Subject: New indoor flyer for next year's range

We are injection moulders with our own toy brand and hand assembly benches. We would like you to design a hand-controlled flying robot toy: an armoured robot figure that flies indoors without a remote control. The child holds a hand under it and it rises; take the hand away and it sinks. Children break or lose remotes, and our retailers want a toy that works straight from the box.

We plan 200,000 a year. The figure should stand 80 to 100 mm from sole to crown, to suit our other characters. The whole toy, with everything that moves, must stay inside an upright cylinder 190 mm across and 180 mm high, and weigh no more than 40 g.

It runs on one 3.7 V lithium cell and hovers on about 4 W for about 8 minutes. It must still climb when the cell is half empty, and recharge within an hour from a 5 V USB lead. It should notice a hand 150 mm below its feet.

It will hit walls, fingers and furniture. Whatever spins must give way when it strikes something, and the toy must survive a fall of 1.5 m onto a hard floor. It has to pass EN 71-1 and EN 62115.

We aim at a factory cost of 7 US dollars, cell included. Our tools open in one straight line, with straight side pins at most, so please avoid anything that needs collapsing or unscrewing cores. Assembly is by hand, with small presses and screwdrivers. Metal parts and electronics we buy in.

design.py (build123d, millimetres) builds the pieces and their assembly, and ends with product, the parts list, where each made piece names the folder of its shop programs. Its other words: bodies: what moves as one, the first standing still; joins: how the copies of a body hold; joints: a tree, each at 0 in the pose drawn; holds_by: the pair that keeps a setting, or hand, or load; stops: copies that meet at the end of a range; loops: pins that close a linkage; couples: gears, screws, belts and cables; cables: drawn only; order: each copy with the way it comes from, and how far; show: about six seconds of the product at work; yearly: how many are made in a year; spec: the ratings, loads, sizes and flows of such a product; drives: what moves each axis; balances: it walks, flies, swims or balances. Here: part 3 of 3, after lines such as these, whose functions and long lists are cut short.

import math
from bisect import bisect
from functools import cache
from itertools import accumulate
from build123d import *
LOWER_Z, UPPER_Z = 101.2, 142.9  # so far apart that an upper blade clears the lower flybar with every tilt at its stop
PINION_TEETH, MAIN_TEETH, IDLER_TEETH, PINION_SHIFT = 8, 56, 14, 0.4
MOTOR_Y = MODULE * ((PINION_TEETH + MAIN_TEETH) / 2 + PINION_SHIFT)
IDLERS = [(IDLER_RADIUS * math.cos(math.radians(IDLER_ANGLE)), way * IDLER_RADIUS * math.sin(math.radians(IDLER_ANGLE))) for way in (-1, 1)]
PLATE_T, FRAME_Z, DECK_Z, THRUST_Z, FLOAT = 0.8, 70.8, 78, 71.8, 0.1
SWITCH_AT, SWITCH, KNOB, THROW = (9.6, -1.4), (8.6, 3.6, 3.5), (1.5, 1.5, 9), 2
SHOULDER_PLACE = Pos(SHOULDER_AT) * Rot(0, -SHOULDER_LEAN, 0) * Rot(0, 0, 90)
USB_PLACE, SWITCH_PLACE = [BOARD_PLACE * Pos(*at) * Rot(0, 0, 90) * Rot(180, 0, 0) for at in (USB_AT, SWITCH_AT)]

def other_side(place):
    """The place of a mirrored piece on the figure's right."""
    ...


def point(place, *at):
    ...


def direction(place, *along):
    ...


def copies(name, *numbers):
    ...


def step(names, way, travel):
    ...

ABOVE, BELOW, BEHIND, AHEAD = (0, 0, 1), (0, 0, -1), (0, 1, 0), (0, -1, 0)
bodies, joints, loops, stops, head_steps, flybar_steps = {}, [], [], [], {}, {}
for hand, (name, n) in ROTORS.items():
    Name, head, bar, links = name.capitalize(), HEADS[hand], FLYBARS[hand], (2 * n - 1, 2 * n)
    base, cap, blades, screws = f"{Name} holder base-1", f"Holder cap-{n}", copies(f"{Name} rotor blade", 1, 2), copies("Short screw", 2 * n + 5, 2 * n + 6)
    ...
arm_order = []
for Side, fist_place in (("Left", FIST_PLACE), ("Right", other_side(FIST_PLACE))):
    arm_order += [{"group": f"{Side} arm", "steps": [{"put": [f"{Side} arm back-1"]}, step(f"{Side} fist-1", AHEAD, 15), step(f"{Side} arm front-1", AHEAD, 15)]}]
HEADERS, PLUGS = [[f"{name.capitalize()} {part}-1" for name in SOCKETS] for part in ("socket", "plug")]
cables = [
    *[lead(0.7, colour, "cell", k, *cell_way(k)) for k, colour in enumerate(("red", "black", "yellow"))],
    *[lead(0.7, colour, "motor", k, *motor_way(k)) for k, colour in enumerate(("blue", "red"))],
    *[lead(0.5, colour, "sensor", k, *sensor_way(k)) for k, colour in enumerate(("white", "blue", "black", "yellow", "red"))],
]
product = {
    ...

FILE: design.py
    "joints": [
        {"name": "upper rotor", "type": "hinge", "on": "frame", "moves": "upper rotor", "at": [0, 0, UPPER_Z], "axis": [0, 0, 1]},
        {"name": "lower rotor", "type": "hinge", "on": "frame", "moves": "lower rotor", "at": [0, 0, LOWER_Z], "axis": [0, 0, 1]},
        {"name": "motor", "type": "hinge", "on": "frame", "moves": "motor", "at": [0, MOTOR_Y, FRAME_Z], "axis": [0, 0, 1]},
        *[{"name": name, "type": "hinge", "on": "frame", "moves": name, "at": [*at, THRUST_Z], "axis": [0, 0, 1]} for name, at in zip(("first idler", "second idler"), IDLERS)],
        {"name": "switch", "type": "slide", "on": "frame", "moves": "switch", "at": point(SWITCH_PLACE, 0, 0, SWITCH[2]), "axis": [0, 0, 1], "range": [0, THROW], "holds_by": ["Switch slider-1", "Switch body-1"]},
        *joints,
    ],
    "stops": stops + [{"joint": "switch", "at": at, "between": ["Switch slider-1", "Switch body-1"]} for at in (0, THROW)],
    "loops": loops,
    "couples": [
        {"follows": "motor", "drive": "upper rotor", "ratio": -MAIN_TEETH / PINION_TEETH, "between": ["Pinion-1", "Shaft gear-1"]},
        {"follows": "first idler", "drive": "upper rotor", "ratio": -MAIN_TEETH / IDLER_TEETH, "between": ["Idler-1", "Shaft gear-1"]},
        {"follows": "second idler", "drive": "first idler", "ratio": -1, "between": ["Idler-2", "Idler-1"]},
        {"follows": "lower rotor", "drive": "second idler", "ratio": -IDLER_TEETH / MAIN_TEETH, "between": ["Tube gear-1", "Idler-2"]},
    ],
    # One motor turns both rotors, 7 to 1 through greased gears that pass 85%. It has 1 mN m per A and 0.8 ohm, and bears 1.2 mN m for good.
    # Hovering takes 6.1 mN m at 2,550 rpm: 1.07 A, which leaves 1.1 W in the motor, under the cowl's vents. A half empty cell still lifts 1.25 times the weight.
    # The controller ends a climb after 3 s, and hovers for 6 s before the next.
    "drives": [{"joint": "upper rotor", "by": ["Motor can-1", "Motor rotor-1"], "rated": 0.0071, "peak": 0.0148, "speed": 18000}],
    "balances": True,
    # Rails: 5 V, 0.27 A from the USB socket to the charger, which stops while the cell's thermistor is over 45 C or under 0 C;
    # 3.7 V from the cell to motor and emitter, 1.1 A hovering and 1.4 A climbing; 3.7 V, 0.03 A through the slide switch to controller, lights and receiver.
    # A stall would draw 3.4 A: the cell's protection opens at 2.5 A, which plugs and wires bear.
    # The switch is the stop: it shuts a MOSFET of its own in the motor's return, takes the cell off the controller, and puts it on the charger.
    # Motor: MOSFETs Q1 and Q3, two leads. Emitter: transistor Q2, two leads. Receiver: filtered supply and a controller input, three leads.
    "cables": cables,
    "order": [
        {"group": "motor", "steps": [{"put": ["Motor can-1", "Motor rotor-1"]}, step("Pinion-1", ABOVE, 5)]},
        {"group": "lower head", "steps": head_steps["lower"] + flybar_steps["lower"]},
        {"group": "upper head", "steps": head_steps["upper"] + [step("Sleeve-1", BELOW, 72)]},
        {"group": "board", "steps": [{"put": ["Board-1"]}, step("Charging socket-1", BEHIND, 5), step(["Switch body-1", "Switch slider-1"], BEHIND, 5), step(HEADERS, AHEAD, 5)]},
        # Each gear is pressed on from below, against an anvil on the bare top of its hub; the upper flybar comes after that
        {"group": "drive", "steps": [{"put": ["Upper frame-1"]}, step(copies("Idler axle", 1, 2), BELOW, 5), step("@lower head", ABOVE, 22), step("Tube gear-1", BELOW, 8), step("@upper head", ABOVE, 48),
                                     step("Idler-2", BELOW, 9), step("Shaft gear-1", BELOW, 8), step("Idler-1", BELOW, 9), step("Lower frame-1", BELOW, 12), step("@motor", BELOW, 12),
                                     step("@board", BELOW, 24), step(copies("Short screw", 5, 6), BEHIND, 15), step("Cell tape-1", AHEAD, 12), step("Cell-1", AHEAD, 12), step(PLUGS, AHEAD, 10), *flybar_steps["upper"]]},
        {"group": "emitter", "steps": [{"put": ["Infrared emitter-1"]}, step("Emitter hood-1", ABOVE, 5)]},
        {"group": "sensor", "steps": [{"put": ["Sensor holder-1"]}, step(["@emitter"], ABOVE, 7), step("Infrared receiver-1", ABOVE, 7)]},
        *arm_order,
        {"put": ["Front shell-1"]}, step("@drive", BEHIND, 30), step("@sensor", BEHIND, 15), step("@Left arm", BEHIND, 25), step("@Right arm", BEHIND, 25),
        step("Rear shell-1", BEHIND, 30), step(copies("Short screw", 1, 2, 3, 4), BEHIND, 18),
        step("Left shoulder plate-1", direction(SHOULDER_PLACE, 0, -1, 0), 12), step("Right shoulder plate-1", direction(other_side(SHOULDER_PLACE), 0, -1, 0), 12),
    ],
    "show": [
        {"move": {"switch": THROW}, "seconds": 0.4}, {"light": True, "seconds": 0.4},
        {"move": {"upper rotor": 720}, "seconds": 1.6},
        {"move": {"upper rotor": 1440, "upper flybar": 12, "lower flybar": -12}, "seconds": 1.2, "steady": True},
        {"move": {"upper rotor": 2160, "upper flybar": -12, "lower flybar": 12}, "seconds": 1.2, "steady": True},
        {"move": {"upper rotor": 2880, "upper flybar": 0, "lower flybar": 0}, "seconds": 1.4},
    ],
    "spec": {"grams": 34, "size": [None, None, 163], "volts": 3.7, "watts": 4, "run_hours": 0.13, "use": "toy, indoor"},
}
